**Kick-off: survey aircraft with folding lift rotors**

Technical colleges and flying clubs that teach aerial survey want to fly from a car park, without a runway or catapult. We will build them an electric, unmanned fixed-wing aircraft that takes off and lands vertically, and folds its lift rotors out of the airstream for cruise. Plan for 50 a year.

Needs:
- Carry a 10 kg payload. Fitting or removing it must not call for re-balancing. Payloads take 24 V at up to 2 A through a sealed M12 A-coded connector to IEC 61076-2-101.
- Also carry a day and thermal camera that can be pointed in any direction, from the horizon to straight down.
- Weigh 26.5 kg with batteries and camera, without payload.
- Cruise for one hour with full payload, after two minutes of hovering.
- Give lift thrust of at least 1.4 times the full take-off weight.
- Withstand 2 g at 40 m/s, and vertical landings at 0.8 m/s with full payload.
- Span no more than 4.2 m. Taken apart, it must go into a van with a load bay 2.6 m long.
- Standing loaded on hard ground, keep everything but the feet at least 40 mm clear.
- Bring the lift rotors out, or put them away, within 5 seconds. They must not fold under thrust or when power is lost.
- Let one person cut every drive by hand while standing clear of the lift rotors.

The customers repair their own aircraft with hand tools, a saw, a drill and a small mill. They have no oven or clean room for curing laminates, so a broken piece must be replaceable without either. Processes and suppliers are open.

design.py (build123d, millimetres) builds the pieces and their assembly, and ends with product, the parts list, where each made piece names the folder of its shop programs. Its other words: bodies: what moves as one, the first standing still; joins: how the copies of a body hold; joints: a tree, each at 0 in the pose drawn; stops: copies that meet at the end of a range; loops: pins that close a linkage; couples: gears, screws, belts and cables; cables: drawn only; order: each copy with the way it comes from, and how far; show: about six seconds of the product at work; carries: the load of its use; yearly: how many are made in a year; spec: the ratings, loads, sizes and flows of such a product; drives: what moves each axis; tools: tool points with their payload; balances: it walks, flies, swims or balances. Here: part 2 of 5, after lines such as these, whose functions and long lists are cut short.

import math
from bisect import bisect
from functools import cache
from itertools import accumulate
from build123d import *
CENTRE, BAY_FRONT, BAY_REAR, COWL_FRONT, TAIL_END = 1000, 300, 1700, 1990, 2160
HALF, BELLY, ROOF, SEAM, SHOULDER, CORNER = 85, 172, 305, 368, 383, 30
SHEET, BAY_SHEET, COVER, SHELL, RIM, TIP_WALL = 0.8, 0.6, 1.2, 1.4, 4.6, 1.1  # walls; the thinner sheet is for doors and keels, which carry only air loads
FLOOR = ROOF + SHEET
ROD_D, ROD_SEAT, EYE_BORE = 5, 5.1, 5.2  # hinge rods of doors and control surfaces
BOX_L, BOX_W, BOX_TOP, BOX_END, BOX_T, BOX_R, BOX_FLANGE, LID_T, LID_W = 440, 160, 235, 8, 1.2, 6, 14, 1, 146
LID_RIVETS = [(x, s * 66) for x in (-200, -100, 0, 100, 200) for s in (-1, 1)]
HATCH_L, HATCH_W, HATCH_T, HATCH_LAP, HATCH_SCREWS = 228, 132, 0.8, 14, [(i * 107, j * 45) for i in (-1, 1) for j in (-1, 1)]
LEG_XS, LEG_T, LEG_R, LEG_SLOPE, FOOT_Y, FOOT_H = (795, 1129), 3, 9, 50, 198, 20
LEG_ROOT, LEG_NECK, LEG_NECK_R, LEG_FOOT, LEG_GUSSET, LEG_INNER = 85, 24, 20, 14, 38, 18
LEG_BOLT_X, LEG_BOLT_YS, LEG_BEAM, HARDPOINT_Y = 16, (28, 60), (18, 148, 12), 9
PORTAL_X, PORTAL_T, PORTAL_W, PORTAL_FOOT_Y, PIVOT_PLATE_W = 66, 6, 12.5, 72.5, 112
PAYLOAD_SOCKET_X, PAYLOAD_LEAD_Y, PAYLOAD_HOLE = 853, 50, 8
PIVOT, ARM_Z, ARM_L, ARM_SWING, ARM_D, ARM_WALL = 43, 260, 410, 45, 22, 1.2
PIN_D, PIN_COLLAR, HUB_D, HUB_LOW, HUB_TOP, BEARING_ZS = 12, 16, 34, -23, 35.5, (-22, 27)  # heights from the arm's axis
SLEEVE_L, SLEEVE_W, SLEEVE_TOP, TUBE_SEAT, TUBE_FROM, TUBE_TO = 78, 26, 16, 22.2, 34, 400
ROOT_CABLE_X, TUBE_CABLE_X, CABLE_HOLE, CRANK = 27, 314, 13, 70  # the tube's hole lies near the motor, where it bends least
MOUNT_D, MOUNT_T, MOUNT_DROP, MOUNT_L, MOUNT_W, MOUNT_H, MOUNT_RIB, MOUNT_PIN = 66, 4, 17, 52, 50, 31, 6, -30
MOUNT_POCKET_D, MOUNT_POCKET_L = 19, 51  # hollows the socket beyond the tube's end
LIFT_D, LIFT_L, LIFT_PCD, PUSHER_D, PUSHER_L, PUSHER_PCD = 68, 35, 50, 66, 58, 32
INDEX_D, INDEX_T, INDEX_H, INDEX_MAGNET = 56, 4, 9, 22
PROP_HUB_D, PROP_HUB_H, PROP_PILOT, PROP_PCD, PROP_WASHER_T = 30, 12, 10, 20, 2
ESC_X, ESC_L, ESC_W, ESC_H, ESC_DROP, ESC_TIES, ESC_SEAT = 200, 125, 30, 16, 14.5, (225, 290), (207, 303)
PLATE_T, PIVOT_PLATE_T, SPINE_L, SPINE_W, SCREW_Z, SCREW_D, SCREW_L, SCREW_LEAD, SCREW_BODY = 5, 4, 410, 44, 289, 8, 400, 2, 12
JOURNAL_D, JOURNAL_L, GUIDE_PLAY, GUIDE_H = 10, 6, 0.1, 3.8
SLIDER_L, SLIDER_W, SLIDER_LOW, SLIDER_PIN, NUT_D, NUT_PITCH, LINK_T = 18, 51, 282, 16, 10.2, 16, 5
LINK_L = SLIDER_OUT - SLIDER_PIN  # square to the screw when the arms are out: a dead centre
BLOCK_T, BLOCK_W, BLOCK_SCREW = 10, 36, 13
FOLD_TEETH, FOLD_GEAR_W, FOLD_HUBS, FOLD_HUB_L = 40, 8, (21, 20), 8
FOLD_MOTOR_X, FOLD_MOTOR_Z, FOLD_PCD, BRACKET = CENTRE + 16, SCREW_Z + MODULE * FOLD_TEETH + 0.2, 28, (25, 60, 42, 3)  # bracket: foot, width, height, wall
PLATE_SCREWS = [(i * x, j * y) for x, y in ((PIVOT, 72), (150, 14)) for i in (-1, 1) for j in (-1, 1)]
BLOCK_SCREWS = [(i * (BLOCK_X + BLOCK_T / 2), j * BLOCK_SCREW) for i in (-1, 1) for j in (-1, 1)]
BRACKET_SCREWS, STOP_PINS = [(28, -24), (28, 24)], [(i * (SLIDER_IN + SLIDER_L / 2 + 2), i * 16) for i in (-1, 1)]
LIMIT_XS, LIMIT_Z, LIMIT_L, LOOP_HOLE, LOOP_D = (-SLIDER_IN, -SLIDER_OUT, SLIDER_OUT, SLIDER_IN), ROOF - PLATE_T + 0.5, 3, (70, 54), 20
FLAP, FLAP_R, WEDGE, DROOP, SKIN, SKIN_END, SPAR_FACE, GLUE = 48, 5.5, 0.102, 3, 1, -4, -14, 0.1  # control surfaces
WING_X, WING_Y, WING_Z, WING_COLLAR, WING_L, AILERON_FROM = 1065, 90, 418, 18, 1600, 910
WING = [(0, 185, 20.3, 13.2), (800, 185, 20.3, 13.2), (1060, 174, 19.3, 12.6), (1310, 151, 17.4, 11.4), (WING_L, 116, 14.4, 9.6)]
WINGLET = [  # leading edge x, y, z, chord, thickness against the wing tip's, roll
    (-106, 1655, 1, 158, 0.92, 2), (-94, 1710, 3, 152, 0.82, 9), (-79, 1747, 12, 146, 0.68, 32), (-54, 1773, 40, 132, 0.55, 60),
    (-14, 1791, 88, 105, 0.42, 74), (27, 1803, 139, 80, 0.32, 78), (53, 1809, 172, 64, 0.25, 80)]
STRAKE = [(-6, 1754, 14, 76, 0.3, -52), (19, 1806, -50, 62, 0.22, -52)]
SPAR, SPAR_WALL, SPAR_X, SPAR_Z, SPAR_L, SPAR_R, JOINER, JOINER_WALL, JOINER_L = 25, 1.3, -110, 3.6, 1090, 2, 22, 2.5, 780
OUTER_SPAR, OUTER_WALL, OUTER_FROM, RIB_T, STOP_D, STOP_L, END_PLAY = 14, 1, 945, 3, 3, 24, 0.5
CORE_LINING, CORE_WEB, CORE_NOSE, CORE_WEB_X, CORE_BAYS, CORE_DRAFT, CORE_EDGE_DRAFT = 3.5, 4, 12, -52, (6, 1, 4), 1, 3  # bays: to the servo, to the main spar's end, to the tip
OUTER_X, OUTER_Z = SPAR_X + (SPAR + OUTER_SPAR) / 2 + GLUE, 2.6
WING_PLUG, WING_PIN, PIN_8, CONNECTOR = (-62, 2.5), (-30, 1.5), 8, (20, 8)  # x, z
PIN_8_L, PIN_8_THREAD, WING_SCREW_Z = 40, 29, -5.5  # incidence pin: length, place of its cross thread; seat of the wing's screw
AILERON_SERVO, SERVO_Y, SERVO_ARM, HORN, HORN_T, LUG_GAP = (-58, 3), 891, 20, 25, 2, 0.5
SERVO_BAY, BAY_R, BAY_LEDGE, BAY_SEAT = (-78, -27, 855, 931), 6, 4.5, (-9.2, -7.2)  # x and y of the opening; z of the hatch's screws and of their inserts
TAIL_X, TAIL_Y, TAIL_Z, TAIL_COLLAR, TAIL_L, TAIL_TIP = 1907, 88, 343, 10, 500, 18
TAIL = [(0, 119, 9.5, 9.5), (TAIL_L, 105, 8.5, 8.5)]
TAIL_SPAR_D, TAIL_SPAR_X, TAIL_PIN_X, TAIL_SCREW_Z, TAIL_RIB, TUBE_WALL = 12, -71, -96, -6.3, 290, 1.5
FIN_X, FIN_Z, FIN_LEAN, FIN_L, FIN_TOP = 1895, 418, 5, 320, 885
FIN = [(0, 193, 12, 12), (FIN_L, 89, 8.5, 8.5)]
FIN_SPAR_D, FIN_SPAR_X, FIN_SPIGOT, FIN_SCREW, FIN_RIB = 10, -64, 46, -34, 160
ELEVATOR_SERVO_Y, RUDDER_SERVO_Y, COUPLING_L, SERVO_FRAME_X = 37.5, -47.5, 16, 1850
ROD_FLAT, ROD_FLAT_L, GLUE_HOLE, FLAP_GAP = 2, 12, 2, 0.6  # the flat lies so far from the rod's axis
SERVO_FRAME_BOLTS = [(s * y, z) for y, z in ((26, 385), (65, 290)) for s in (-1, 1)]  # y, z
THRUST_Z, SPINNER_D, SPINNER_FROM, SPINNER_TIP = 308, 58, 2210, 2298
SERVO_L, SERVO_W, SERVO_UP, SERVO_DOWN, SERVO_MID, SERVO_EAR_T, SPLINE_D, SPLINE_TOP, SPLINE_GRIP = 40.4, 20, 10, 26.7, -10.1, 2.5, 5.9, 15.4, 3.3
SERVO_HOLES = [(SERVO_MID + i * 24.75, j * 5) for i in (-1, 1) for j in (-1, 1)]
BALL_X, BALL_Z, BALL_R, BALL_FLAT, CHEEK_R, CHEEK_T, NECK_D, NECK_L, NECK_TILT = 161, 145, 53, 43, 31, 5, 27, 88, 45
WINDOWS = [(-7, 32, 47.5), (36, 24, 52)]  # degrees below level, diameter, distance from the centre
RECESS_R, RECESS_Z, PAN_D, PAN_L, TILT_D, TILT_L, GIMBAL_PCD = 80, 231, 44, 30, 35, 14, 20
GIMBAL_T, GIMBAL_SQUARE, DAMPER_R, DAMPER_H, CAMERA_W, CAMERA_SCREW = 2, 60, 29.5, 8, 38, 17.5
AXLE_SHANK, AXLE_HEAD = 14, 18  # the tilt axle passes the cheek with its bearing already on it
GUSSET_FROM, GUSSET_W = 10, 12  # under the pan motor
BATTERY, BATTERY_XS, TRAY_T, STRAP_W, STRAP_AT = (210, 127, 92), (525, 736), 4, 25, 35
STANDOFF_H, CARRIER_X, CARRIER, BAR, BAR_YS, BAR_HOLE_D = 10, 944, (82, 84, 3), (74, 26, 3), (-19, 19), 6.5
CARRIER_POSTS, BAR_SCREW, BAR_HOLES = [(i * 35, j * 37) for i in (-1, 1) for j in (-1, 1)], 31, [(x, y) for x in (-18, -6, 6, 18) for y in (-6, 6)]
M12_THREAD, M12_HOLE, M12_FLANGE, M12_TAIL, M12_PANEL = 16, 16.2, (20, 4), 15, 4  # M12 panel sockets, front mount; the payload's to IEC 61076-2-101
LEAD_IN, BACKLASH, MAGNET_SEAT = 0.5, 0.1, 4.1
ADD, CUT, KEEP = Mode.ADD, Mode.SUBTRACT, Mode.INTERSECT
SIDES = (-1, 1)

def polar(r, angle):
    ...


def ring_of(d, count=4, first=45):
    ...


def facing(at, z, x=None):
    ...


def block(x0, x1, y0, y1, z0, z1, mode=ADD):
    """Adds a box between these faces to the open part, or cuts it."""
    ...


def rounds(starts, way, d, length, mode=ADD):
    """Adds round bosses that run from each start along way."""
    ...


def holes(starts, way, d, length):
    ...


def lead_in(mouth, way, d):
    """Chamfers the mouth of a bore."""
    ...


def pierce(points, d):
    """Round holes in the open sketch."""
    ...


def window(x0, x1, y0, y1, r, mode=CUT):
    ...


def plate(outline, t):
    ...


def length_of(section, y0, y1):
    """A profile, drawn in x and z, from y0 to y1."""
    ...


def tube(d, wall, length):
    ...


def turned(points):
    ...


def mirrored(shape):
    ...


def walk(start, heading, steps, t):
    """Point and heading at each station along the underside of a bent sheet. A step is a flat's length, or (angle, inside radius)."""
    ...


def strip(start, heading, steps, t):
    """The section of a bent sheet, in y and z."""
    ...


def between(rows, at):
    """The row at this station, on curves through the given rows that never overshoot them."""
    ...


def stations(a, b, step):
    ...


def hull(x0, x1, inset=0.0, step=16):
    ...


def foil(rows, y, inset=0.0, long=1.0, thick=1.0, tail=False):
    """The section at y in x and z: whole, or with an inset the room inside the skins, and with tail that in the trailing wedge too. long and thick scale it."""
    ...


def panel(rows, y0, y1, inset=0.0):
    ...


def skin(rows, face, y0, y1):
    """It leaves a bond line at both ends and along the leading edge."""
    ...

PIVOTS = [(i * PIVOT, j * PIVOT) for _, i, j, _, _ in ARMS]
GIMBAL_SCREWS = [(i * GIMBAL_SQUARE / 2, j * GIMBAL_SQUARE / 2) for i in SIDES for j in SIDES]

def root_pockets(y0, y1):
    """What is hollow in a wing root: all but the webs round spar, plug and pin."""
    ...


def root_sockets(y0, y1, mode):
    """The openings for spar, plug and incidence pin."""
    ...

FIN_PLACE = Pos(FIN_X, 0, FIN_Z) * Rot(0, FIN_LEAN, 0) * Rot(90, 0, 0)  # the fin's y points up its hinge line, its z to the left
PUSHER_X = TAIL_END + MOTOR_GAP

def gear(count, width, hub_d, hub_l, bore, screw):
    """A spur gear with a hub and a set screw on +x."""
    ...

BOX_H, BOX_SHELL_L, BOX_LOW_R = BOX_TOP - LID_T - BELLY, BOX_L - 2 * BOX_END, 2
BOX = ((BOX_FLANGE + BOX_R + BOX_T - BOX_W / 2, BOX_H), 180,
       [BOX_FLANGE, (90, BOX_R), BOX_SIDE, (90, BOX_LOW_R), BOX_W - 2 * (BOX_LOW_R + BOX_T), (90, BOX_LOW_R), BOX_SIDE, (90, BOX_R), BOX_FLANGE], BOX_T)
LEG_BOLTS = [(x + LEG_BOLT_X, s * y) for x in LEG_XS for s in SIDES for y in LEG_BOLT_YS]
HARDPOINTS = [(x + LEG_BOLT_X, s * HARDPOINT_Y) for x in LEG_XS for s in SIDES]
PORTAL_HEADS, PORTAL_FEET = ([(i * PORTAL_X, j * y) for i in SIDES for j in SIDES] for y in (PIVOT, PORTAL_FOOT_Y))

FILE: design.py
def make_centre_box():
    """The payload bay. What is too large for it hangs below, on four M5 hardpoints."""
    with BuildPart() as box:
        extrude(strip(*BOX), amount=BOX_SHELL_L / 2, both=True)
        with BuildSketch():
            RectangleRounded(HATCH_L - 2 * HATCH_LAP, HATCH_W - 2 * HATCH_LAP, 6)
        extrude(amount=BOX_T, mode=CUT)
        holes([(x, y, 0) for x, y in HATCH_SCREWS], (0, 0, 1), 4.2, BOX_T)
        holes([(x - CENTRE, y, 0) for x, y in LEG_BOLTS + HARDPOINTS], (0, 0, 1), 5.5, BOX_T)
        holes([(x, y, 0) for x, y in PORTAL_FEET], (0, 0, 1), 3.4, BOX_T)
        holes([(PAYLOAD_SOCKET_X - CENTRE, 0, 0)], (0, 0, 1), M12_HOLE, BOX_T)
        holes([(x, y, BOX_H) for x, y in LID_RIVETS], (0, 0, -1), 3.1, BOX_T)
    return box.part


def make_box_lid():
    with BuildSketch() as outline:
        RectangleRounded(BOX_SHELL_L, LID_W, 2)
        pierce(LID_RIVETS, 3.1)
        pierce(PIVOTS, PIN_D + 0.5)
        pierce(PORTAL_HEADS, 3.4)
        pierce([(0, PAYLOAD_LEAD_Y)], PAYLOAD_HOLE)
    return plate(outline, LID_T)


PORTAL_H, PORTAL_THREAD = BOX_H - BOX_T - PIVOT_PLATE_T, 8


def portal_blank():
    w = BOX_W / 2 - BOX_T - GLUE
    with BuildSketch() as outline:
        window(-w, w, 0, PORTAL_H, BOX_LOW_R + 1, ADD)
        window(PORTAL_W - w, w - PORTAL_W, -PORTAL_H, PORTAL_H - PORTAL_W, 10)
    return plate(outline, PORTAL_T)


def make_portal_frame():
    """Stands on the box's floor, and leads the landing load from its walls into the pivot plate."""
    with BuildPart() as frame:
        add(portal_blank())
        holes([(s * PIVOT, PORTAL_H, PORTAL_T / 2) for s in SIDES], (0, -1, 0), 3, PORTAL_W)
        holes([(s * PORTAL_FOOT_Y, 0, PORTAL_T / 2) for s in SIDES], (0, 1, 0), 2.5, PORTAL_THREAD + 1.5)
        holes([(s * PORTAL_FOOT_Y, 0, PORTAL_T / 2) for s in SIDES], (0, 1, 0), 3, PORTAL_THREAD)
    return frame.part


def make_box_hatch():
    with BuildSketch() as outline:
        RectangleRounded(HATCH_L, HATCH_W, 8)
        pierce(HATCH_SCREWS, 3.4)
    return plate(outline, HATCH_T)


def make_box_end():
    def section(inset):
        with BuildSketch() as outline:
            with Locations((0, BOX_H / 2)):
                Rectangle(BOX_W - 2 * inset, BOX_H - 2 * inset)
            fillet(outline.vertices().group_by(Axis.Y)[-1], BOX_R + BOX_T - inset)
            fillet(outline.vertices().group_by(Axis.Y)[0], max(BOX_LOW_R + BOX_T - inset, 0.8))
        return outline.sketch

    with BuildPart() as end:
        extrude(section(0), amount=BOX_END)
        fillet(end.edges().group_by(Axis.Z)[-1], 3)
        extrude(section(BOX_T + GLUE), amount=-6)  # plugs into the box
        extrude(Pos(0, 0, -6) * section(BOX_T + SHELL), amount=6 + BOX_END - SHELL, mode=CUT)
    return end.part


LEG_SLANT = (BELLY - LEG_T - LEG_R - FOOT_H) / math.sin(math.radians(LEG_SLOPE))
LEG_FLANGE = FOOT_Y - LEG_R - LEG_SLANT * math.cos(math.radians(LEG_SLOPE)) - LEG_INNER
LEG = ((LEG_INNER, BELLY - LEG_T), 0, [LEG_FLANGE, (-LEG_SLOPE, LEG_R), LEG_SLANT, (LEG_SLOPE - 90, LEG_R), FOOT_H], LEG_T)


def make_right_leg():
    (hip, _), (knee, _) = walk(*LEG)[2:4]
    slant = Plane((0, hip.X, hip.Y), x_dir=(1, 0, 0), z_dir=(0, *polar(1, 90 - LEG_SLOPE)))
    with BuildPart() as leg:
        extrude(strip(*LEG), amount=LEG_ROOT, dir=(1, 0, 0))
        with BuildSketch(slant) as waste:
            Polygon((LEG_ROOT + 1, 2), (LEG_NECK, LEG_GUSSET), (LEG_FOOT, LEG_SLANT), (LEG_FOOT, LEG_SLANT + 20), (LEG_ROOT + 1, LEG_SLANT + 20), align=None)
            fillet(waste.vertices().sort_by_distance((LEG_NECK, LEG_GUSSET, 0))[0], LEG_NECK_R)
        extrude(amount=20, both=True, mode=CUT)
        block(LEG_FOOT, LEG_ROOT, FOOT_Y - 10, FOOT_Y + 10, 0, knee.Y, CUT)
        with BuildSketch(Plane.XY.offset(BELLY)):
            Polygon((2 * LEG_BOLT_X, LEG_INNER), (LEG_ROOT, LEG_INNER), (LEG_ROOT, LEG_INNER + LEG_FLANGE - 8), align=None)
            with Locations(*[(LEG_BOLT_X, y) for y in LEG_BOLT_YS]):
                Circle(2.75)
        extrude(amount=-LEG_T, mode=CUT)
    return leg.part


def make_left_leg():
    return mirrored(make_right_leg())


def make_leg_beam():
    w, length, h = LEG_BEAM
    with BuildPart() as beam:
        block(-w / 2, w / 2, -length / 2, length / 2, 0, h)
        holes([(0, s * y, 0) for s in SIDES for y in (HARDPOINT_Y, *LEG_BOLT_YS)], (0, 0, 1), 5, h)
    return beam.part


# ---- Fold drive and arms

PIN_SHORT, PIN_END_R, PIN_SEAT_R = 0.6, (PIN_D - 0.04) / 2, (PIN_D + 0.01) / 2  # its ends slip into the plates and stop short of their faces
PIN_LOW, COLLAR_Z = BOX_TOP - LID_T - PIVOT_PLATE_T + PIN_SHORT, ARM_Z + BEARING_ZS[1] + 8
PAYLOAD_HOLES = [(i * 20, j * 20) for i in SIDES for j in SIDES]


def make_centre_plate():
    """Holds the upper ends of the pivot pins. The milled edges of its spine guide the sliders."""
    with BuildSketch() as outline:
        RectangleRounded(SPINE_L, SPINE_W, 6)
        Rectangle(2 * PIVOT, 66)
        with Locations((-PIVOT, 0), (PIVOT, 0)):
            RectangleRounded(26, 164, 4)
        window(-6, 6, -20, 20, 2)  # for the screw's gear
        for s in SIDES:
            window(s * 106, s * 170, -6, 6, 5)
            window(s * 18, s * 62, -13, 13, 6)
        pierce(PIVOTS, PIN_D)
        pierce(PLATE_SCREWS + BRACKET_SCREWS + STOP_PINS, 4)
        pierce(BLOCK_SCREWS, 4.5)
        pierce([(x, 0) for x in LIMIT_XS], 6.2)
    return plate(outline, PLATE_T)


def make_pivot_plate():
    """Ties the lower ends of the pivot pins. A small payload hangs on its four M4 holes."""
    with BuildSketch() as outline:
        RectangleRounded(2 * (PORTAL_X + PORTAL_T), PIVOT_PLATE_W, 8)
        pierce([(0, 0)], 40)
        pierce([(0, s * (PIVOT + 10)) for s in SIDES], 44)
        pierce([(s * PIVOT, 0) for s in SIDES], 30)
        pierce(PORTAL_HEADS, 3.4)
        pierce(PIVOTS, PIN_D)
        pierce(PAYLOAD_HOLES, 4)
    return plate(outline, PIVOT_PLATE_T)


PIN_L, PIN_COLLAR_AT, PIN_COLLAR_L, PIN_THREAD = ROOF - PIN_SHORT - PIN_LOW, COLLAR_Z - PIN_LOW, ROOF - PLATE_T - COLLAR_Z, 12
PIN = [(PIN_END_R - LEAD_IN, 0), (PIN_END_R, LEAD_IN), (PIN_END_R, 6), (PIN_SEAT_R, 7), (PIN_SEAT_R, PIN_COLLAR_AT), (PIN_COLLAR / 2, PIN_COLLAR_AT), (PIN_COLLAR / 2, PIN_COLLAR_AT + PIN_COLLAR_L),
       (PIN_END_R, PIN_COLLAR_AT + PIN_COLLAR_L), (PIN_END_R, PIN_L - LEAD_IN), (PIN_END_R - LEAD_IN, PIN_L)]


def make_pivot_pin():
    """A hollow pin with an m5 seat for two 6001 bearings, whose inner rings the lower screw clamps against the collar."""
    with BuildPart() as pin:
        add(turned([(0, 0), *PIN, (0, PIN_L)]))
        holes([(0, 0, 0)], (0, 0, 1), 5, PIN_L)
        holes([(0, 0, 0), (0, 0, PIN_L - PIN_THREAD)], (0, 0, 1), 6, PIN_THREAD)
    return pin.part


SPACER_BORE, SPACER_L, THRUST_RING_L = PIN_D + 0.4, BEARING_ZS[1] - BEARING_ZS[0] - 8, ARM_Z + BEARING_ZS[0] - BOX_TOP


def make_bearing_spacer():
    return tube(PIN_COLLAR, (PIN_COLLAR - SPACER_BORE) / 2, SPACER_L)


def make_thrust_ring():
    return tube(PIN_COLLAR, (PIN_COLLAR - SPACER_BORE) / 2, THRUST_RING_L)


HUB_BORE, HUB_LIP, ROOT_BORE, ROOT_BORE_END = 27.98, 24, 19, 19  # an N7 seat for bearing 6001: 12 x 28 x 8


def make_arm_root():
    with BuildPart() as root:
        with BuildSketch(Plane.XY.offset(-SLEEVE_W / 2)) as outline:
            Circle(HUB_D / 2)
            Rectangle(SLEEVE_L, SLEEVE_W, align=(Align.MIN, Align.CENTER))
            fillet([v for v in outline.vertices() if 0 < v.X < HUB_D / 2], 9)
        extrude(amount=SLEEVE_W / 2 + SLEEVE_TOP)
        rounds([(0, 0, HUB_LOW)], (0, 0, 1), HUB_D, HUB_TOP - HUB_LOW)
        holes([(0, 0, HUB_TOP)], (0, 0, -1), HUB_BORE, HUB_TOP - BEARING_ZS[0])
        holes([(0, 0, HUB_LOW)], (0, 0, 1), HUB_LIP, 2)
        holes([(SLEEVE_L, 0, 0)], (-1, 0, 0), TUBE_SEAT, SLEEVE_L - TUBE_FROM)
        holes([(SLEEVE_L, 0, 0)], (-1, 0, 0), ROOT_BORE, SLEEVE_L - ROOT_BORE_END)
        lead_in((0, 0, HUB_TOP), (0, 0, -1), HUB_BORE)
        lead_in((SLEEVE_L, 0, 0), (-1, 0, 0), TUBE_SEAT)
        holes([(ROOT_CABLE_X, 0, 0)], (0, 0, 1), CABLE_HOLE, SLEEVE_TOP)
        holes([(CRANK, 0, 0)], (0, 0, 1), 3, SLEEVE_TOP)  # the link's screw, whose tip also pins the tube
    return root.part


TUBE_HOLES = [(CRANK, 1, 3.1), (ARM_L + MOUNT_PIN, 1, 3.1), (TUBE_CABLE_X, -1, CABLE_HOLE)]  # x, above or below, diameter


def make_arm_tube():
    """Root and mount are bonded on in a jig that holds the motor's face square to the pivot."""
    with BuildPart() as arm:
        rounds([(TUBE_FROM, 0, 0)], (1, 0, 0), ARM_D, TUBE_TO - TUBE_FROM)
        holes([(TUBE_FROM, 0, 0)], (1, 0, 0), ARM_D - 2 * ARM_WALL, TUBE_TO - TUBE_FROM)
        for x, way, d in TUBE_HOLES:
            holes([(x, 0, 0)], (0, 0, way), d, ARM_D)
    return arm.part


def make_motor_mount():
    with BuildPart() as mount:
        with BuildSketch() as outline:
            Circle(MOUNT_D / 2)
            Rectangle(MOUNT_L, MOUNT_W, align=(Align.MAX, Align.CENTER))
            fillet([v for v in outline.vertices() if -MOUNT_L + 1 < v.X < 0], 8)
            pierce(ring_of(LIFT_PCD), 4.5)
        extrude(amount=MOUNT_T)
        with BuildSketch():  # the socket, with a rib at each end
            with Locations((-MOUNT_L, 0)):
                Rectangle(MOUNT_L + 2, MOUNT_W, align=(Align.MIN, Align.CENTER))
            for s in SIDES:
                window(MOUNT_RIB - MOUNT_L, 2 - MOUNT_RIB, s * SLEEVE_W / 2, s * MOUNT_W, 5.5)
        extrude(amount=MOUNT_H)
        holes([(-MOUNT_L, 0, MOUNT_DROP)], (1, 0, 0), TUBE_SEAT, MOUNT_L + TUBE_TO - ARM_L)
        holes([(-MOUNT_L, 0, MOUNT_DROP)], (1, 0, 0), MOUNT_POCKET_D, MOUNT_POCKET_L)
        lead_in((-MOUNT_L, 0, MOUNT_DROP), (1, 0, 0), TUBE_SEAT)
        holes([(MOUNT_PIN, 0, MOUNT_DROP)], (0, 0, 1), 3, MOUNT_H)
    return mount.part


def make_controller_seat():
    with BuildSketch() as section:
        with Locations((0, -ESC_DROP)):
            Rectangle(ARM_D - 2, ESC_DROP - 7, align=(Align.CENTER, Align.MIN))
        Circle(ARM_D / 2 + GLUE, mode=CUT)
    return length_of(section, 0, ESC_SEAT[1] - ESC_SEAT[0])


INDEX_CHANNEL, INDEX_CHAMFER, PILOT_SEAT = PROP_HUB_D + 0.4, 3, PROP_PILOT + 0.1


def make_index_hub():
    """Keys the propeller to two magnets, by which the motor parks it."""
    with BuildPart() as hub:
        rounds([(0, 0, 0)], (0, 0, 1), INDEX_D, INDEX_H)
        chamfer(hub.edges().group_by(Axis.Z)[-1], INDEX_CHAMFER)
        block(-INDEX_D, INDEX_D, -INDEX_CHANNEL / 2, INDEX_CHANNEL / 2, INDEX_T, INDEX_H, CUT)
        holes([(0, 0, 0)], (0, 0, 1), PILOT_SEAT, INDEX_T)
        holes([(x, y, 0) for x, y in ring_of(PROP_PCD)], (0, 0, 1), 3.4, INDEX_T)
        holes([(0, s * INDEX_MAGNET, 0) for s in SIDES], (0, 0, 1), MAGNET_SEAT, 2.1)
    return hub.part


def make_propeller_washer():
    with BuildSketch() as outline:
        Circle(PROP_HUB_D / 2)
        pierce([(0, 0)], PROP_PILOT + 0.4)
        pierce(ring_of(PROP_PCD), 3.4)
    return plate(outline, PROP_WASHER_T)


BUSH_D, BUSH_FLANGE = 5.5, 0.75


def make_link():
    with BuildSketch() as outline:
        with Locations((LINK_L / 2, 0)):
            SlotCenterToCenter(LINK_L, 12)
        pierce([(0, 0), (LINK_L, 0)], BUSH_D)
    return plate(outline, LINK_T)


SLIDER_TOP, SLIDER_BOTTOM, SLIDER_THREAD, NUT_SEAT = ROOF - PLATE_T - 0.3 - SCREW_Z, SLIDER_LOW - SCREW_Z, 9, NUT_D + 0.1
GUIDE_Y = SPINE_W / 2 + GUIDE_PLAY


def make_slider():
    """About the screw's axis. Its top runs under the centre plate with a lip on each side of the spine, and shows a magnet to the limit switches."""
    with BuildPart() as slider:
        block(-SLIDER_L / 2, SLIDER_L / 2, -SLIDER_W / 2, SLIDER_W / 2, SLIDER_BOTTOM, SLIDER_TOP + GUIDE_H)
        block(-SLIDER_L / 2, SLIDER_L / 2, -GUIDE_Y, GUIDE_Y, SLIDER_TOP, SLIDER_TOP + GUIDE_H, CUT)
        holes([(-SLIDER_L / 2, 0, 0)], (1, 0, 0), NUT_SEAT, SLIDER_L)
        holes([(-SLIDER_L / 2, s * NUT_PITCH / 2, 0) for s in SIDES], (1, 0, 0), 2.5, SLIDER_L)
        holes([(SLIDER_L / 2, s * NUT_PITCH / 2, 0) for s in SIDES], (-1, 0, 0), 3, SLIDER_THREAD)
        holes([(0, s * SLIDER_PIN, SLIDER_BOTTOM) for s in SIDES], (0, 0, 1), 2.5, SLIDER_THREAD + 3)
        holes([(0, s * SLIDER_PIN, SLIDER_BOTTOM) for s in SIDES], (0, 0, 1), 3, SLIDER_THREAD)
        holes([(0, 0, SLIDER_TOP)], (0, 0, -1), MAGNET_SEAT, 2.2)
    return slider.part


SHIM_T = 0.8


def make_nut_shim():
    """Cut from the gauge that brings both pairs of arms home together."""
    with BuildSketch() as outline:
        RectangleRounded(NUT_PITCH + 8, 13.6, 2)
        pierce([(0, 0)], NUT_D + 0.3)
        pierce([(s * NUT_PITCH / 2, 0) for s in SIDES], 3.3)
    return plate(outline, SHIM_T)


BLOCK_H, BLOCK_THREAD, BLOCK_SEAT = ROOF - PLATE_T - SCREW_Z, 8, (18.99, 5, 16)  # seat: diameter N7, depth, bore of its shoulder


def make_bearing_block():
    """Seats a 6800 bearing (10 x 19 x 5), and stops a slider when the arms are out."""
    with BuildPart() as seat:
        block(0, BLOCK_T, -BLOCK_W / 2, BLOCK_W / 2, -BLOCK_H, BLOCK_H)
        holes([(0, 0, 0)], (1, 0, 0), *BLOCK_SEAT[:2])
        holes([(0, 0, 0)], (1, 0, 0), BLOCK_SEAT[2], BLOCK_T)
        holes([(BLOCK_T / 2, s * BLOCK_SCREW, BLOCK_H) for s in SIDES], (0, 0, -1), 3.3, BLOCK_THREAD + 3)
        holes([(BLOCK_T / 2, s * BLOCK_SCREW, BLOCK_H) for s in SIDES], (0, 0, -1), 4, BLOCK_THREAD)
    return seat.part


SPIGOT_SEAT = 22.1  # for the gearmotor's boss


def make_motor_bracket():
    foot, width, height, wall = BRACKET
    z = FOLD_MOTOR_Z - FLOOR
    with BuildPart() as angle:
        block(0, wall, -width / 2, width / 2, 0, height)
        block(0, foot, -width / 2, width / 2, 0, wall)
        holes([(0, 0, z)], (1, 0, 0), SPIGOT_SEAT, wall)
        holes([(0, y, z + up) for y, up in ring_of(FOLD_PCD)], (1, 0, 0), 3.4, wall)
        holes([(CENTRE + x - FOLD_MOTOR_X + wall, y, 0) for x, y in BRACKET_SCREWS], (0, 0, 1), 4.5, wall)
    return angle.part


MOTOR_GEAR, SCREW_GEAR = ((FOLD_TEETH, FOLD_GEAR_W, hub, FOLD_HUB_L, shaft + 0.03, screw) for hub, shaft, screw in zip(FOLD_HUBS, (8, SCREW_BODY), (3, 4)))


def make_motor_gear():
    return gear(*MOTOR_GEAR)


def make_screw_gear():
    return gear(*SCREW_GEAR)


# ---- Wings and tail

PLUG_L, ROD_END, ROD_FOOT = 12, 12, SPLINE_TOP + 2.5
ROD_IN = ELEVATOR_SERVO_Y + ROD_FOOT - TAIL_Y, RUDDER_SERVO_Y + ROD_FOOT  # where the elevator's and the rudder's rod begin
LINK_PLANE = AILERON_FROM + HORN_T / 2


def wing_skin(face):
    with BuildPart() as shell:
        add(skin(WING, face, WING_COLLAR, WING_L))
        if face < 0:
            with BuildSketch():
                window(*SERVO_BAY, BAY_R, ADD)
            extrude(amount=-20, mode=CUT)
    return shell.part


def make_right_upper_skin():
    return wing_skin(1)


def make_right_lower_skin():
    return wing_skin(-1)


def make_left_upper_skin():
    return mirrored(wing_skin(1))


def make_left_lower_skin():
    return mirrored(wing_skin(-1))


def plug(rows, y0, y1):
    """The tongue of a root, which is bonded between the skins."""
    with BuildPart() as tongue:
        add(panel(rows, y0, y1, SKIN + GLUE))
        block(SPAR_FACE - 0.6, 0, y0 - 1, y1 + 1, -20, 20, CUT)
    return tongue.part


def tip_plug(rows, y):
    """Straight, so that it enters the closed skins."""
    with BuildPart() as tongue:
        extrude(Pos(0, y, 0) * Face(foil(rows, y, SKIN + GLUE)), amount=PLUG_L, dir=(0, -1, 0))
        block(SPAR_FACE - 0.6, 0, y - PLUG_L, y, -20, 20, CUT)
    return tongue.part


def pin_lock(x, z, collar, seat):
    """Cuts the lead-in for an incidence pin, and the seat of the screw that holds the root on it."""
    lead_in((x, 0, z), (0, 1, 0), PIN_8 + 2 * GLUE)
    holes([(x, collar / 2, z)], (0, 0, -1), 4.5, 20)
    holes([(x, collar / 2, seat)], (0, 0, -1), 8, 20)


def make_incidence_pin():
    """The screw of a wing or tail half enters its cross thread, so that no spar is pierced where it bends."""
    with BuildPart() as pin:
        add(tube(PIN_8, 0, PIN_8_L))
        holes([(-PIN_8 / 2, 0, PIN_8_THREAD)], (1, 0, 0), 4, PIN_8)
    return pin.part


def make_right_root_rib():
    end = WING_COLLAR + PLUG_L
    with BuildPart() as rib:
        add(panel(WING, 0, WING_COLLAR))
        add(plug(WING, WING_COLLAR - 1, end))
        add(root_pockets(2, end + 1), mode=CUT)
        root_sockets(-1, end + 1, CUT)
        pin_lock(*WING_PIN, WING_COLLAR, WING_SCREW_Z)
    return rib.part


def make_left_root_rib():
    return mirrored(make_right_root_rib())


def rib_outline(rows, y):
    """Opens a rib's outline in the open sketch. It fits at its outboard, thinner face."""
    add(Face(foil(rows, y + RIB_T, SKIN + GLUE)).rotate(Axis.X, -90))
    window(SPAR_FACE - 0.6, 10, -20, 20, 1)


WING_SERVO_MID, WING_SERVO_HOLES = 7, (-11, 25)


BAY_X = sum(SERVO_BAY[:2]) / 2
BAY_SCREWS = [(BAY_X, SERVO_BAY[2] + 6), (BAY_X, SERVO_BAY[3] - 6)]


def lower_wing(inset, grow, top):
    """The wing inside this inset and below the height top, over the servo's bay and so far beyond it."""
    x0, x1, y0, y1 = SERVO_BAY
    with BuildPart() as patch:
        add(panel(WING, y0 - grow - 2, y1 + grow + 2, inset))
        with BuildSketch(Plane.XY.offset(top)):
            window(x0 - grow, x1 + grow, y0 - grow, y1 + grow, BAY_R + grow, ADD)
        extrude(amount=-20, mode=KEEP)
    return patch.part


def make_right_hatch_frame():
    """Bonded inside the lower skin."""
    x0, x1, y0, y1 = SERVO_BAY
    with BuildPart() as frame:
        add(lower_wing(SKIN + GLUE, BAY_LEDGE, -3))
        block(x0 + 2.5, x1 - 1.5, y0 + 12, y1 - 12, -20, 0, CUT)
        holes([(x, y, 0) for x, y in BAY_SCREWS], (0, 0, -1), 4, 20)
    return frame.part


def make_left_hatch_frame():
    return mirrored(make_right_hatch_frame())


def make_right_servo_hatch():
    """The aileron's servo stands on its two posts, and comes out with it."""
    (x, z), room = AILERON_SERVO, panel(WING, SERVO_BAY[2] - 2, SERVO_BAY[3] + 2, SKIN + GLUE)
    with BuildPart() as hatch:
        add(lower_wing(0, -0.3, 0))
        rounds([(u, v, BAY_SEAT[0]) for u, v in BAY_SCREWS], (0, 0, 1), 8, 2)
        add(room, mode=CUT)
        for side, u in zip(SIDES, WING_SERVO_HOLES):
            inner = x + WING_SERVO_MID + side * 15.2
            block(inner, x + u + side * 4, SERVO_Y - 8, SERVO_Y, -8.4 + 1.4 * side, z + 4)
            holes([(x + u, SERVO_Y, z)], (0, -1, 0), 1.7, 8)
        block(x - 14, x + 14, LINK_PLANE - 2.5, LINK_PLANE + 2.5, -20, 0, CUT)  # for the servo's arm
        holes([(u, v, 0) for u, v in BAY_SCREWS], (0, 0, -1), 3.4, 20)
    return hatch.part


def make_left_servo_hatch():
    return mirrored(make_right_servo_hatch())


CORE_FROM, CORE_TO, CORE_REAR = WING_COLLAR + PLUG_L + GLUE, WING_L - PLUG_L - GLUE, SPAR_FACE - 0.6


def core_blank():
    """The room inside the right wing's skins. Its cut faces have draft from the chord plane."""
    with BuildPart() as blank:
        add(Solid.make_loft([Pos(0, y, 0) * foil(WING, y, SKIN + GLUE) for y in (0, *stations(WING[1][0], WING_L, 100))], ruled=True))
        with BuildSketch():
            window(-WING[0][1] - 10, CORE_REAR, CORE_FROM, CORE_TO, 3, ADD)
        extrude(amount=SPAR, both=True, taper=CORE_EDGE_DRAFT, mode=KEEP)
    return blank.part


@cache
def make_right_wing_core():
    """Rigid foam, bonded to both skins and both spars: it keeps the skins from buckling and backs their seam at the nose. It is pocketed from below."""
    blank, web, under = core_blank(), CORE_WEB / 2, Plane.XY.offset(-SPAR / 2 - 2)
    bay, slot_end = (SERVO_BAY[2] - BAY_LEDGE - 1.5, SERVO_BAY[3] + BAY_LEDGE + 1.5), SPAR_L + 1
    runs = [stations(a, b, (b - a) / count) for (a, b), count in zip(((CORE_FROM + web, bay[0] - web), (bay[1] + web, slot_end + web), (slot_end + web, CORE_TO - web)), CORE_BAYS)]
    with BuildPart() as pockets:
        with BuildSketch(under):
            for y0, y1 in ((a + web, b - web) for run in runs for a, b in zip(run, run[1:])):
                front, rear = SPAR_X + SPAR / 2 - SPAR * (y0 < SPAR_L), OUTER_X + OUTER_SPAR / 2 - OUTER_SPAR * (y1 < OUTER_FROM)
                for x0, x1 in ((CORE_NOSE - between(WING, y1)[1], front - CORE_WEB), (rear + CORE_WEB, CORE_WEB_X - web), (CORE_WEB_X + web, CORE_REAR - CORE_WEB)):
                    if x1 - x0 > 2 * CORE_WEB:
                        window(x0, x1, y0, y1, 3, ADD)
        extrude(amount=SPAR + 10, taper=CORE_DRAFT)
        add(Pos(0, 0, -CORE_LINING) * blank, mode=KEEP)
    with BuildPart() as core:
        add(blank)
        add(pockets.part, mode=CUT)
        for x, half, y0, y1, top, draft in ((OUTER_X, OUTER_SPAR / 2 + GLUE, OUTER_FROM - 1, WING_L, OUTER_Z + OUTER_SPAR / 2 + GLUE, CORE_DRAFT), (WING_PLUG[0], 2, 0, bay[0] + 2, WING_PLUG[1] + 2, CORE_DRAFT),
                                            (SPAR_X, SPAR / 2 + GLUE, 0, slot_end, SPAR - 3, CORE_DRAFT / 2)):  # for the outer spar, the servo's lead and the main spar
            with BuildSketch(Plane.XY.offset(top)):
                window(x - half, x + half, y0, y1, 1, ADD)
            extrude(amount=top + SPAR, dir=(0, 0, -1), taper=-draft, mode=CUT)
        with BuildSketch(Plane.XY.offset(SPAR)):
            window(SERVO_BAY[0] - BAY_LEDGE - 1, 0, *bay, 3, ADD)
        extrude(amount=2 * SPAR, dir=(0, 0, -1), taper=-CORE_DRAFT / 2, mode=CUT)
    return core.part


def make_left_wing_core():
    return mirrored(make_right_wing_core())


def square_tube(size, wall, y0, y1):
    """Seamless drawn tube to ASTM B210."""
    with BuildSketch() as section:
        RectangleRounded(size, size, SPAR_R)
        offset(amount=-wall, mode=CUT)
    return length_of(section, y0, y1)


STOP_Y = JOINER_L / 2 - WING_Y + END_PLAY + STOP_D / 2


def make_main_spar():
    """A pin across its neutral axis stops the joiner."""
    with BuildPart() as spar:
        add(square_tube(SPAR, SPAR_WALL, 0, SPAR_L))
        holes([(-SPAR / 2, STOP_Y, 0)], (1, 0, 0), STOP_D + GLUE, SPAR)
    return spar.part


def make_outer_spar():
    return square_tube(OUTER_SPAR, OUTER_WALL, OUTER_FROM, WING_L)


def make_joiner_socket():
    return square_tube(SPAR, SPAR_WALL, 0.5 - WING_Y, WING_Y - 0.5)


def make_wing_joiner():
    return square_tube(JOINER, JOINER_WALL, -JOINER_L / 2, JOINER_L / 2)


def wedge(x, inset=0.0):
    return x, FLAP_R - WEDGE * x - inset


def both_flanks(points):
    return [*points, *((x, -z) for x, z in points[::-1])]


def flap_profile(length):
    with BuildSketch() as section:
        Circle(FLAP_R - 0.03)
        Polygon(*both_flanks([wedge(FLAP), wedge(0.6)]), align=None)
        Polygon(*both_flanks([wedge(FLAP - 10, 0.9), wedge(3.6, 0.9)]), align=None, mode=CUT)
        Circle(ROD_SEAT / 2, mode=CUT)
    return length_of(section, 0, length)


def glue_holes(length):
    return [(0, share * length, -FLAP_R) for share in (0.25, 0.75)]


def control_surface(length):
    """Its rod goes in dry; the adhesive is injected through two holes, far from the bearings."""
    with BuildPart() as flap:
        add(flap_profile(length))
        holes(glue_holes(length), (0, 0, 1), GLUE_HOLE, FLAP_R)
    return flap.part


def keyed_rod(length):
    """The flat enters the coupling's D bore, and takes its set screw."""
    with BuildPart() as rod:
        add(tube(ROD_D, 0, length))
        block(ROD_FLAT, ROD_D, -ROD_D, ROD_D, 0, ROD_FLAT_L, CUT)
    return rod.part


def rear_spar(y0, y1):
    """A channel that closes the skins ahead of a control surface."""
    inset = SKIN + GLUE
    with BuildSketch() as section:
        Polygon(*both_flanks([wedge(SPAR_FACE + 1.2, inset + 1.1), wedge(-5.6, inset + 1.1), wedge(-5.6, inset), wedge(SPAR_FACE, inset)]), align=None)
    return length_of(section, y0, y1)


def make_trailing_edge():
    inset, step = SKIN + GLUE, SKIN_END + 0.5
    with BuildSketch() as section:
        Polygon(*both_flanks([wedge(FLAP), wedge(step), wedge(step, inset), wedge(SPAR_FACE, inset)]), align=None)
        Polygon(*both_flanks([wedge(FLAP - 10, 0.9), wedge(3.8, 0.9)]), align=None, mode=CUT)
        Polygon(*both_flanks([wedge(-3.8, inset + 1), wedge(SPAR_FACE + 1, inset + 1)]), align=None, mode=CUT)
        Circle(ROD_D / 2 + 0.12, mode=CUT)  # the aileron rod's inner bearing
    return length_of(section, WING_COLLAR, AILERON_FROM - 2)


def make_aileron_spar():
    return rear_spar(AILERON_FROM - 2, WING_L)


FLAP_RUNS = (AILERON_FROM + HORN_T, WING_L - LUG_GAP), (TAIL_COLLAR + FLAP_GAP, TAIL_L - FLAP_GAP)  # two lengths each, with a lug between them
AILERON_L, ELEVATOR_L = ((y1 - y0 - RIB_T) / 2 - LUG_GAP for y0, y1 in FLAP_RUNS)
LUG_YS, RUDDER_L = [(y0 + y1 - RIB_T) / 2 for y0, y1 in FLAP_RUNS], FIN_L - 2 * FLAP_GAP


def make_aileron():
    return control_surface(AILERON_L)

def make_hinge_lug():
    """Bonded into a rear spar's channel, it bears the rod between the two lengths."""
    with BuildSketch() as outline:
        Circle(FLAP_R - 0.7)
        window(SPAR_FACE + 1.2 + GLUE, 0, -3.7, 3.7, 0.5, ADD)
        pierce([(0, 0)], EYE_BORE)
    return plate(outline, RIB_T)


def make_aileron_rod():
    return tube(ROD_D, 0, WING_L + ROD_END - AILERON_FROM + 25)


def make_aileron_horn():
    with BuildSketch() as outline:
        Circle(FLAP_R - 0.1)
        Polygon(*both_flanks([wedge(30, 0.1), wedge(0.6, 0.1)]), align=None)
        Polygon((2, 0), (-1, -HORN), (5, -HORN - 1), (22, 0), align=None)
        with Locations((2, -HORN)):
            Circle(4)
        pierce([(0, 0)], ROD_SEAT)
        pierce([(2, -HORN)], 2.2)
    return plate(outline, HORN_T)


def winglet_loft(rows, inset=0.0):
    """Through sections that roll up with the winglet. With an inset, the room inside it."""
    reach, runs = WING[-1][1], accumulate((math.dist(a[1:3], b[1:3]) for a, b in zip(rows, rows[1:])), initial=0)
    rows = [(run, *row) for run, row in zip(runs, rows)]
    runs = stations(0, rows[-1][0], 7)
    sections = [(x + inset, y, z, chord - inset, *rest) for x, y, z, chord, *rest in (between(rows, run)[1:] for run in ([2, *runs[1:-4]] if inset else runs))]
    return Solid.make_loft([Pos(x + reach * chord / (reach + FLAP), y, z) * Rot(roll, 0, 0) * foil(WING, WING_L, inset, chord / (reach + FLAP), thick, True) for x, y, z, chord, thick, roll in sections], ruled=bool(inset))


def make_right_winglet():
    rows = [(-WING[-1][1], WING_L, 0, WING[-1][1] + FLAP, 1, 0), *WINGLET]
    with BuildPart() as winglet:
        add(winglet_loft(rows))
        add(tip_plug(WING, WING_L))
        add(winglet_loft(STRAKE))
        add(winglet_loft(rows, TIP_WALL), mode=CUT)
        rounds([(0, WING_L + 0.5, 0)], (0, 1, 0), ROD_D + 3, ROD_END + 3)
        block(OUTER_X - OUTER_SPAR / 2 - GLUE, OUTER_X + OUTER_SPAR / 2 + GLUE, WING_L - PLUG_L, WING_L, OUTER_Z - OUTER_SPAR / 2 - GLUE, OUTER_Z + OUTER_SPAR / 2 + GLUE, CUT)
        holes([(x, WING_L - PLUG_L, 2) for x in (-70, -55, -40)], (0, 1, 0), 10, PLUG_L + 6)
        holes([(0, WING_L, 0)], (0, 1, 0), ROD_D + 0.25, ROD_END + 1)
    return winglet.part


def make_left_winglet():
    return mirrored(make_right_winglet())


def formed(rows, face, y0, y1):
    with BuildPart() as shell:
        add(skin(rows, face, y0, y1))
    return shell.part


def make_tail_skin_a():
    """The right half's upper and the left half's lower skin."""
    return formed(TAIL, 1, TAIL_COLLAR, TAIL_L)


def make_tail_skin_b():
    return formed(TAIL, -1, TAIL_COLLAR, TAIL_L)


def make_right_tail_root():
    end = TAIL_COLLAR + PLUG_L
    with BuildPart() as rib:
        add(panel(TAIL, 0, TAIL_COLLAR))
        add(plug(TAIL, TAIL_COLLAR - 1, end))
        holes([(TAIL_SPAR_X, 0, 0)], (0, 1, 0), TAIL_SPAR_D + 0.2, end)
        holes([(x, 2, 0) for x in (-54, -41, -28)], (0, 1, 0), 10, end)
        holes([(0, 0, 0)], (0, 1, 0), ROD_D + 0.25, TAIL_COLLAR)
        holes([(TAIL_PIN_X, 0, 0)], (0, 1, 0), PIN_8 + 2 * GLUE, end)
        lead_in((TAIL_SPAR_X, 0, 0), (0, 1, 0), TAIL_SPAR_D + 0.2)
        pin_lock(TAIL_PIN_X, 0, TAIL_COLLAR, TAIL_SCREW_Z)
    return rib.part


def make_left_tail_root():
    return mirrored(make_right_tail_root())


def tail_rib(rows, y, x=0, d=0):
    with BuildSketch() as outline:
        rib_outline(rows, y)
        if d:
            pierce([(x, 0)], d + 0.2)
        pierce([(-48, 0), (-34, 0)], 8)
    return plate(outline, RIB_T)


def make_tail_rib():
    return tail_rib(TAIL, TAIL_RIB, TAIL_SPAR_X, TAIL_SPAR_D)


def make_tail_tip():
    with BuildPart() as room:
        add(panel(TAIL, TAIL_L - PLUG_L - 1, TAIL_L + TAIL_TIP - 5, 2.4))
        block(SPAR_FACE - 3, 0, TAIL_L - 20, TAIL_L + 20, -20, 20, CUT)
    with BuildPart() as tip:
        add(Solid.make_loft([Pos(0, TAIL_L + share * TAIL_TIP, 0) * foil(TAIL, TAIL_L, 0, long, thick) for share, long, thick in ((0, 1, 1), (0.75, 0.99, 0.95), (1, 0.97, 0.7))]))
        add(tip_plug(TAIL, TAIL_L))
        add(room.part, mode=CUT)
        holes([(0, TAIL_L, 0)], (0, 1, 0), ROD_D + 0.25, ROD_END + 1)
    return tip.part


TAIL_STOP = TAIL_RIB + 10
TAIL_SPAR_L = 2 * (TAIL_Y + TAIL_STOP - END_PLAY)


def make_tail_stop_rib():
    return tail_rib(TAIL, TAIL_STOP)


def make_tail_spar():
    """It lies between the stop ribs, and draws out so that the servo frame can pass."""
    return tube(TAIL_SPAR_D, TUBE_WALL, TAIL_SPAR_L)


def make_elevator_spar():
    return rear_spar(TAIL_COLLAR, TAIL_L)


def make_elevator():
    return control_surface(ELEVATOR_L)


def make_elevator_rod():
    return keyed_rod(TAIL_L + ROD_END - ROD_IN[0])


def make_left_fin_skin():
    return formed(FIN, 1, 0, FIN_L)


def make_right_fin_skin():
    return formed(FIN, -1, 0, FIN_L)


def make_fin_root():
    """Its underside follows the tail cone."""
    with BuildPart() as root:
        add(Solid.make_loft([Pos(0, y, 0) * foil(FIN, 0) for y in (-24, 0)]))
        add(FIN_PLACE.inverse() * Pos(0, 0, 0.15) * hull(BAY_REAR - 20, COWL_FRONT), mode=CUT)
        add(plug(FIN, -0.5, PLUG_L))
        holes([(FIN_SPAR_X, -24, 0)], (0, 1, 0), FIN_SPAR_D + 0.2, 24 + PLUG_L)
        holes([(x, -24, 0) for x in (-160, -142, -124, -106, -88, -44)], (0, 1, 0), 13, 24 + PLUG_L)
        holes([(0, -24, 0)], (0, 1, 0), ROD_D + 0.25, 24)
    return root.part


def make_fin_rib():
    return tail_rib(FIN, FIN_RIB, FIN_SPAR_X, FIN_SPAR_D)


def make_fin_tip():
    """A radio-transparent cap, cut level at the top."""
    reach, top = FIN[1][1], (FIN_TOP - FIN_Z) / math.cos(math.radians(FIN_LEAN))
    long = (between(FIN, top)[1] + FLAP) / (reach + FLAP)
    section = lambda inset, drop: Pos(FLAP * (1 - long), top + 1 - drop, 0) * Rot(0, 0, FIN_LEAN) * foil(FIN, FIN_L, inset, long, 0.55, True)
    with BuildPart() as tip:
        add(Solid.make_loft([Pos(0, FIN_L, 0) * foil(FIN, FIN_L), section(0, 0)]))
        add(tip_plug(FIN, FIN_L))
        add(Solid.make_loft([Pos(0, FIN_L + 3, 0) * foil(FIN, FIN_L, TIP_WALL + 0.3, 0.99, tail=True), section(TIP_WALL + 0.5, 2)]), mode=CUT)
        rounds([(0, FIN_L + 0.5, 0)], (0, 1, 0), ROD_D + 3, ROD_END + 3)
        holes([(FIN_SPAR_X, FIN_L - PLUG_L, 0)], (0, 1, 0), FIN_SPAR_D + 0.2, PLUG_L)
        holes([(x, FIN_L - PLUG_L, 0) for x in (-48, -35)], (0, 1, 0), 9, PLUG_L + 6)
        holes([(0, FIN_L, 0)], (0, 1, 0), ROD_D + 0.25, ROD_END + 1)
    return tip.part


def make_fin_spar():
    with BuildPart() as spar:
        add(tube(FIN_SPAR_D, 0, FIN_SPIGOT + FIN_L))
        holes([(-FIN_SPAR_D / 2, 0, FIN_SPIGOT + FIN_SCREW)], (1, 0, 0), 3, FIN_SPAR_D)
    return spar.part


def make_rudder_spar():
    return rear_spar(0, FIN_L)


def make_rudder():
    return control_surface(RUDDER_L)


def make_rudder_rod():
    return keyed_rod(FIN_L + ROD_END - ROD_IN[1])


TAIL_SERVOS = [*(facing((TAIL_X, s * ELEVATOR_SERVO_Y, TAIL_Z), (0, s, 0), (0, 0, 1)) for s in SIDES), FIN_PLACE * facing((0, RUDDER_SERVO_Y, 0), (0, 1, 0), (1, 0, 0))]
SERVO_FRAME_T, SERVO_SEAT_T = 2.5, 6


def make_servo_frame():
    """Carries the three tail servos."""
    front, y, low, top, t = SERVO_FRAME_X - SERVO_FRAME_T, ELEVATOR_SERVO_Y, TAIL_Z - 42, TAIL_Z + 29, SERVO_SEAT_T
    with BuildPart() as frame:
        with BuildSketch(Plane.YZ.offset(front)):
            Polygon((70, 285), (70, 295), (y, 330), (y, top), (31, 390), (-31, 390), (-y, top), (-y, 330), (-70, 295), (-70, 285), align=None)
            window(-27, 27, 297, 358, 10)
            pierce(SERVO_FRAME_BOLTS, 3.4)
        extrude(amount=SERVO_FRAME_T)
        for s in SIDES:
            block(SERVO_FRAME_X, TAIL_X + 15, s * (y - t), s * y, low, top)
            holes([(SERVO_FRAME_X + 21, s * (y - t), z) for z in (low + 19, top - 23)], (0, s, 0), 26, t)
        add(TAIL_SERVOS[2] * Solid.make_box(63, 2 * y - 2, t, Plane((-42, 1 - y, -t))))
        add([place * Solid.make_box(SERVO_L + 0.5, SERVO_W + 0.5, t + 2, Plane((SERVO_MID - SERVO_L / 2 - 0.25, -SERVO_W / 2 - 0.25, -t - 1))) for place in TAIL_SERVOS], mode=CUT)
        add([place * Solid.make_cylinder(1.1, t + 2, Plane((u, v, -t - 1))) for place in TAIL_SERVOS for u, v in SERVO_HOLES], mode=CUT)
    return frame.part


SHAFT_OUT = 16  # the motors' pilot, beyond the propeller's seat


def make_spinner():
    """About the thrust line, from the propeller's seat."""
    skirt, tip, neck, r = SPINNER_FROM - PUSHER_X - PUSHER_L, SPINNER_TIP - PUSHER_X - PUSHER_L, 6, SPINNER_D / 2
    with BuildPart() as spinner:
        for wall, mode in ((0, ADD), (1.6, CUT)):
            with BuildSketch(Plane.XZ):
                with Locations((0, neck)):
                    Ellipse(r - wall, tip - neck - wall)
                Rectangle(r, tip - neck + 10, align=(Align.MIN, Align.MIN), mode=KEEP)
                with Locations((0, neck)):
                    Rectangle(r - wall, neck - skirt, align=(Align.MIN, Align.MAX))
                    Rectangle(r - wall, 1, align=(Align.MIN, Align.MAX))
            revolve(axis=Axis.Z, mode=mode)
        rounds([(0, 0, SHAFT_OUT)], (0, 0, 1), 11.6, tip - SHAFT_OUT - 2)
        holes([(0, 0, SHAFT_OUT)], (0, 0, 1), 4.5, 4)
        holes([(0, 0, SHAFT_OUT + 4)], (0, 0, 1), 8, tip)
        with BuildSketch(Plane.YZ):  # for the blades
            window(-17, 17, skirt - 10, PROP_HUB_H + 4, 7, ADD)
        extrude(amount=r + 1, both=True, mode=CUT)
    return spinner.part


# ---- Camera gimbal, about the ball's centre

GIMBAL_PLATE_Z = RECESS_Z + DAMPER_H - BALL_Z
YOKE_TOP, CHEEK_Y, PAN_PCD = GIMBAL_PLATE_Z - PAN_L, BALL_FLAT + 1, 30
DAMPERS, CAMERA_SCREWS = ring_of(2 * DAMPER_R, 4, 0), [(s * CAMERA_SCREW, s * CAMERA_SCREW) for s in SIDES]


def gaze(down):
    """Forward, so many degrees below level."""
    return Vector(-polar(1, down)[0], 0, -polar(1, down)[1])


def make_gimbal_base():
    with BuildSketch() as outline:
        RectangleRounded(GIMBAL_SQUARE + 12, GIMBAL_SQUARE + 12, 6)
        pierce([(0, 0)], PAN_D + 4)
        pierce(GIMBAL_SCREWS + DAMPERS, 3.4)
    return plate(outline, GIMBAL_T)


def make_gimbal_plate():
    with BuildSketch() as outline:
        Circle(DAMPER_R + 4.5)
        pierce([(0, 0)], 14)
        pierce(ring_of(PAN_PCD, 3, 0) + DAMPERS, 3.4)
    return plate(outline, GIMBAL_T)


def make_yoke():
    # The slanted neck is rigid: the gimbal pans and tilts, and has no roll motor
    aft = -gaze(NECK_TILT)
    with BuildPart() as bow:
        with BuildSketch(Plane((0, 0, 0), x_dir=aft, z_dir=-gaze(NECK_TILT + 90))):
            Circle(BALL_R + 5.5)
            Circle(BALL_R + 1.2, mode=CUT)
            Rectangle(2 * BALL_R, 2 * (CHEEK_Y + CHEEK_T), align=(Align.MIN, Align.CENTER), mode=KEEP)
        extrude(amount=10, both=True)
    with BuildPart() as yoke:
        add(bow.part)
        rounds([(0, CHEEK_Y, 0), (0, -CHEEK_Y - CHEEK_T, 0)], (0, 1, 0), 2 * CHEEK_R, CHEEK_T)
        add(facing((0, 0, 0), aft) * turned([(0, BALL_R + 1.5), (NECK_D / 2 + 2, BALL_R + 1.5), (NECK_D / 2 + 2, BALL_R + 9), (NECK_D / 2 - 1, BALL_R + 9), (NECK_D / 2 - 1, BALL_R + 11),
                                             (NECK_D / 2, BALL_R + 11), (NECK_D / 2, NECK_L - 3), (NECK_D / 2 - 3, NECK_L), (0, NECK_L)]))
        rounds([(0, 0, YOKE_TOP - 4)], (0, 0, 1), PAN_D, 4)
        block(0, 56, -9, 9, YOKE_TOP - 4.5, YOKE_TOP - 0.5)
        with BuildSketch(Plane.XZ):  # a gusset that follows the ball
            Polygon((GUSSET_FROM, YOKE_TOP - 1), (GUSSET_FROM, GUSSET_FROM), polar(YOKE_TOP / math.sin(math.radians(NECK_TILT)) - 3, NECK_TILT), (56, YOKE_TOP - 1), align=None)
            Circle(BALL_R + 1.5, mode=CUT)
        extrude(amount=GUSSET_W / 2, both=True)
        holes([(0, 0, YOKE_TOP - 5)], (0, 0, 1), 9, 5)
        holes([(x, y, YOKE_TOP - 5) for x, y in ring_of(PAN_PCD, 3, 60)], (0, 0, 1), 3.4, 5)
        holes([(0, CHEEK_Y, 0)], (0, 1, 0), 13, CHEEK_T)
        holes([(x, CHEEK_Y, z) for x, z in ring_of(GIMBAL_PCD, 3, 0)], (0, 1, 0), 3.4, CHEEK_T)
        holes([(0, -CHEEK_Y, 0)], (0, -1, 0), AXLE_SHANK + GLUE, CHEEK_T)
        lead_in((0, -CHEEK_Y - CHEEK_T, 0), (0, 1, 0), AXLE_SHANK + GLUE)
    return yoke.part


def make_cheek_cap():
    r = CHEEK_R - 2
    with BuildPart() as cap:
        with BuildSketch(Plane.XZ):
            with BuildLine():
                Polyline((0, 6), (0, 4.6), (12, 4), (r - 5, 1), (r - 5, 0), (r, 0), (r, 0.8))
                TangentArc((0, 6), (r, 0.8), tangent=(1, 0))
            make_face()
        revolve(axis=Axis.Z)
        block(r - 14, r, -2, 2, 0, 3, CUT)  # for the camera's lead
    return cap.part


AXLE = [(2.7, 0), (3.004, 0.3), (3.004, 5), (4, 5), (4, 6), (AXLE_SHANK / 2 - LEAD_IN, 6), (AXLE_SHANK / 2, 6 + LEAD_IN),
        (AXLE_SHANK / 2, 6 + CHEEK_T), (AXLE_HEAD / 2, 6 + CHEEK_T), (AXLE_HEAD / 2, 7.5 + CHEEK_T)]


def make_tilt_axle():
    """An m5 seat for a 686 bearing, which is pressed on at the bench with the head on the anvil."""
    return turned([(0, 0), *AXLE, (0, AXLE[-1][1])])


def ball_half(side):
    with BuildPart() as room:
        Sphere(BALL_R - SHELL, rotation=(90, 0, 0))
        block(-BALL_R, BALL_R, side * (BALL_FLAT - SHELL), side * BALL_R, -BALL_R, BALL_R, CUT)
        holes([(x, side * CAMERA_W / 2, z) for x, z in CAMERA_SCREWS], (0, side, 0), 9, BALL_R)
        if side > 0:
            holes([(0, CHEEK_Y - TILT_L - 2, 0)], (0, 1, 0), TILT_D + 4.4, BALL_R)
        else:
            holes([(0, 6.5 - BALL_FLAT, 0)], (0, -1, 0), 18, BALL_R)
        for down, d, at in WINDOWS:
            holes([gaze(down) * (at - 2.5 - 3 * (at > BALL_R - 2))], gaze(down), d + 4, 12)
    with BuildPart() as half:
        Sphere(BALL_R, rotation=(90, 0, 0))
        rounds([gaze(WINDOWS[1][0]) * (BALL_R - 6)], gaze(WINDOWS[1][0]), WINDOWS[1][1] + 4, 9)
        add(room.part, mode=CUT)
        for down, d, at in WINDOWS:
            holes([gaze(down) * 40], gaze(down), d - 2.4, 20)
            holes([gaze(down) * (at - GLUE)], gaze(down), d + 2 * GLUE, 2 + 2 * GLUE)
        block(-2 * BALL_R, 2 * BALL_R, 0, side * BALL_FLAT, -2 * BALL_R, 2 * BALL_R, KEEP)
        holes([(x, side * CAMERA_W / 2, z) for x, z in CAMERA_SCREWS], (0, side, 0), 3.4, BALL_R)
        holes([(x, side * (CAMERA_W / 2 + 2), z) for x, z in CAMERA_SCREWS], (0, side, 0), 6.4, BALL_R)
        if side > 0:
            holes([(0, CHEEK_Y - TILT_L, 0)], (0, 1, 0), TILT_D + 1.6, TILT_L)
            holes([(0, CHEEK_Y - TILT_L, 0)], (0, -1, 0), 7, 2)
            holes([(x, CHEEK_Y - TILT_L, z) for x, z in ring_of(GIMBAL_PCD, 3, 0)], (0, -1, 0), 3.4, 2)
        else:
            holes([(0, -BALL_FLAT, 0)], (0, 1, 0), 13 + 2 * GLUE, 5)  # the 686 bearing is bonded in
            holes([(0, -BALL_FLAT, 0)], (0, 1, 0), 10, 7)
    return half.part


def make_left_ball_half():
    return ball_half(-1)


def make_right_ball_half():
    return ball_half(1)


# ---- Trays and boards


def make_battery_tray():
    length, width, _ = BATTERY
    with BuildSketch() as outline:
        RectangleRounded(length, width, 6)
        window(-length / 2 + 14, length / 2 - 14, -46, 46, 12)
        window(-length / 2 - 10, 20 - length / 2, -8, 8, 2)  # for a screw head or a lead
    return plate(outline, TRAY_T)


BAR_SCREWS = [(s * BAR_SCREW, y) for y in BAR_YS for s in SIDES]
BULLET_HOLES = [(x, middle + y) for middle in BAR_YS for x, y in BAR_HOLES[2:7]]


def make_power_carrier():
    with BuildSketch() as outline:
        RectangleRounded(*CARRIER[:2], 4)
        pierce(CARRIER_POSTS + BAR_SCREWS, 3.4)
    return plate(outline, CARRIER[2])


def make_bus_bar():
    """The packs' and converters' leads, and five sockets for the drives, are soldered into its eight holes."""
    with BuildSketch() as outline:
        RectangleRounded(*BAR[:2], 2)
        pierce([(s * BAR_SCREW, 0) for s in SIDES], 3.4)
        pierce(BAR_HOLES, BAR_HOLE_D)
    return plate(outline, BAR[2])
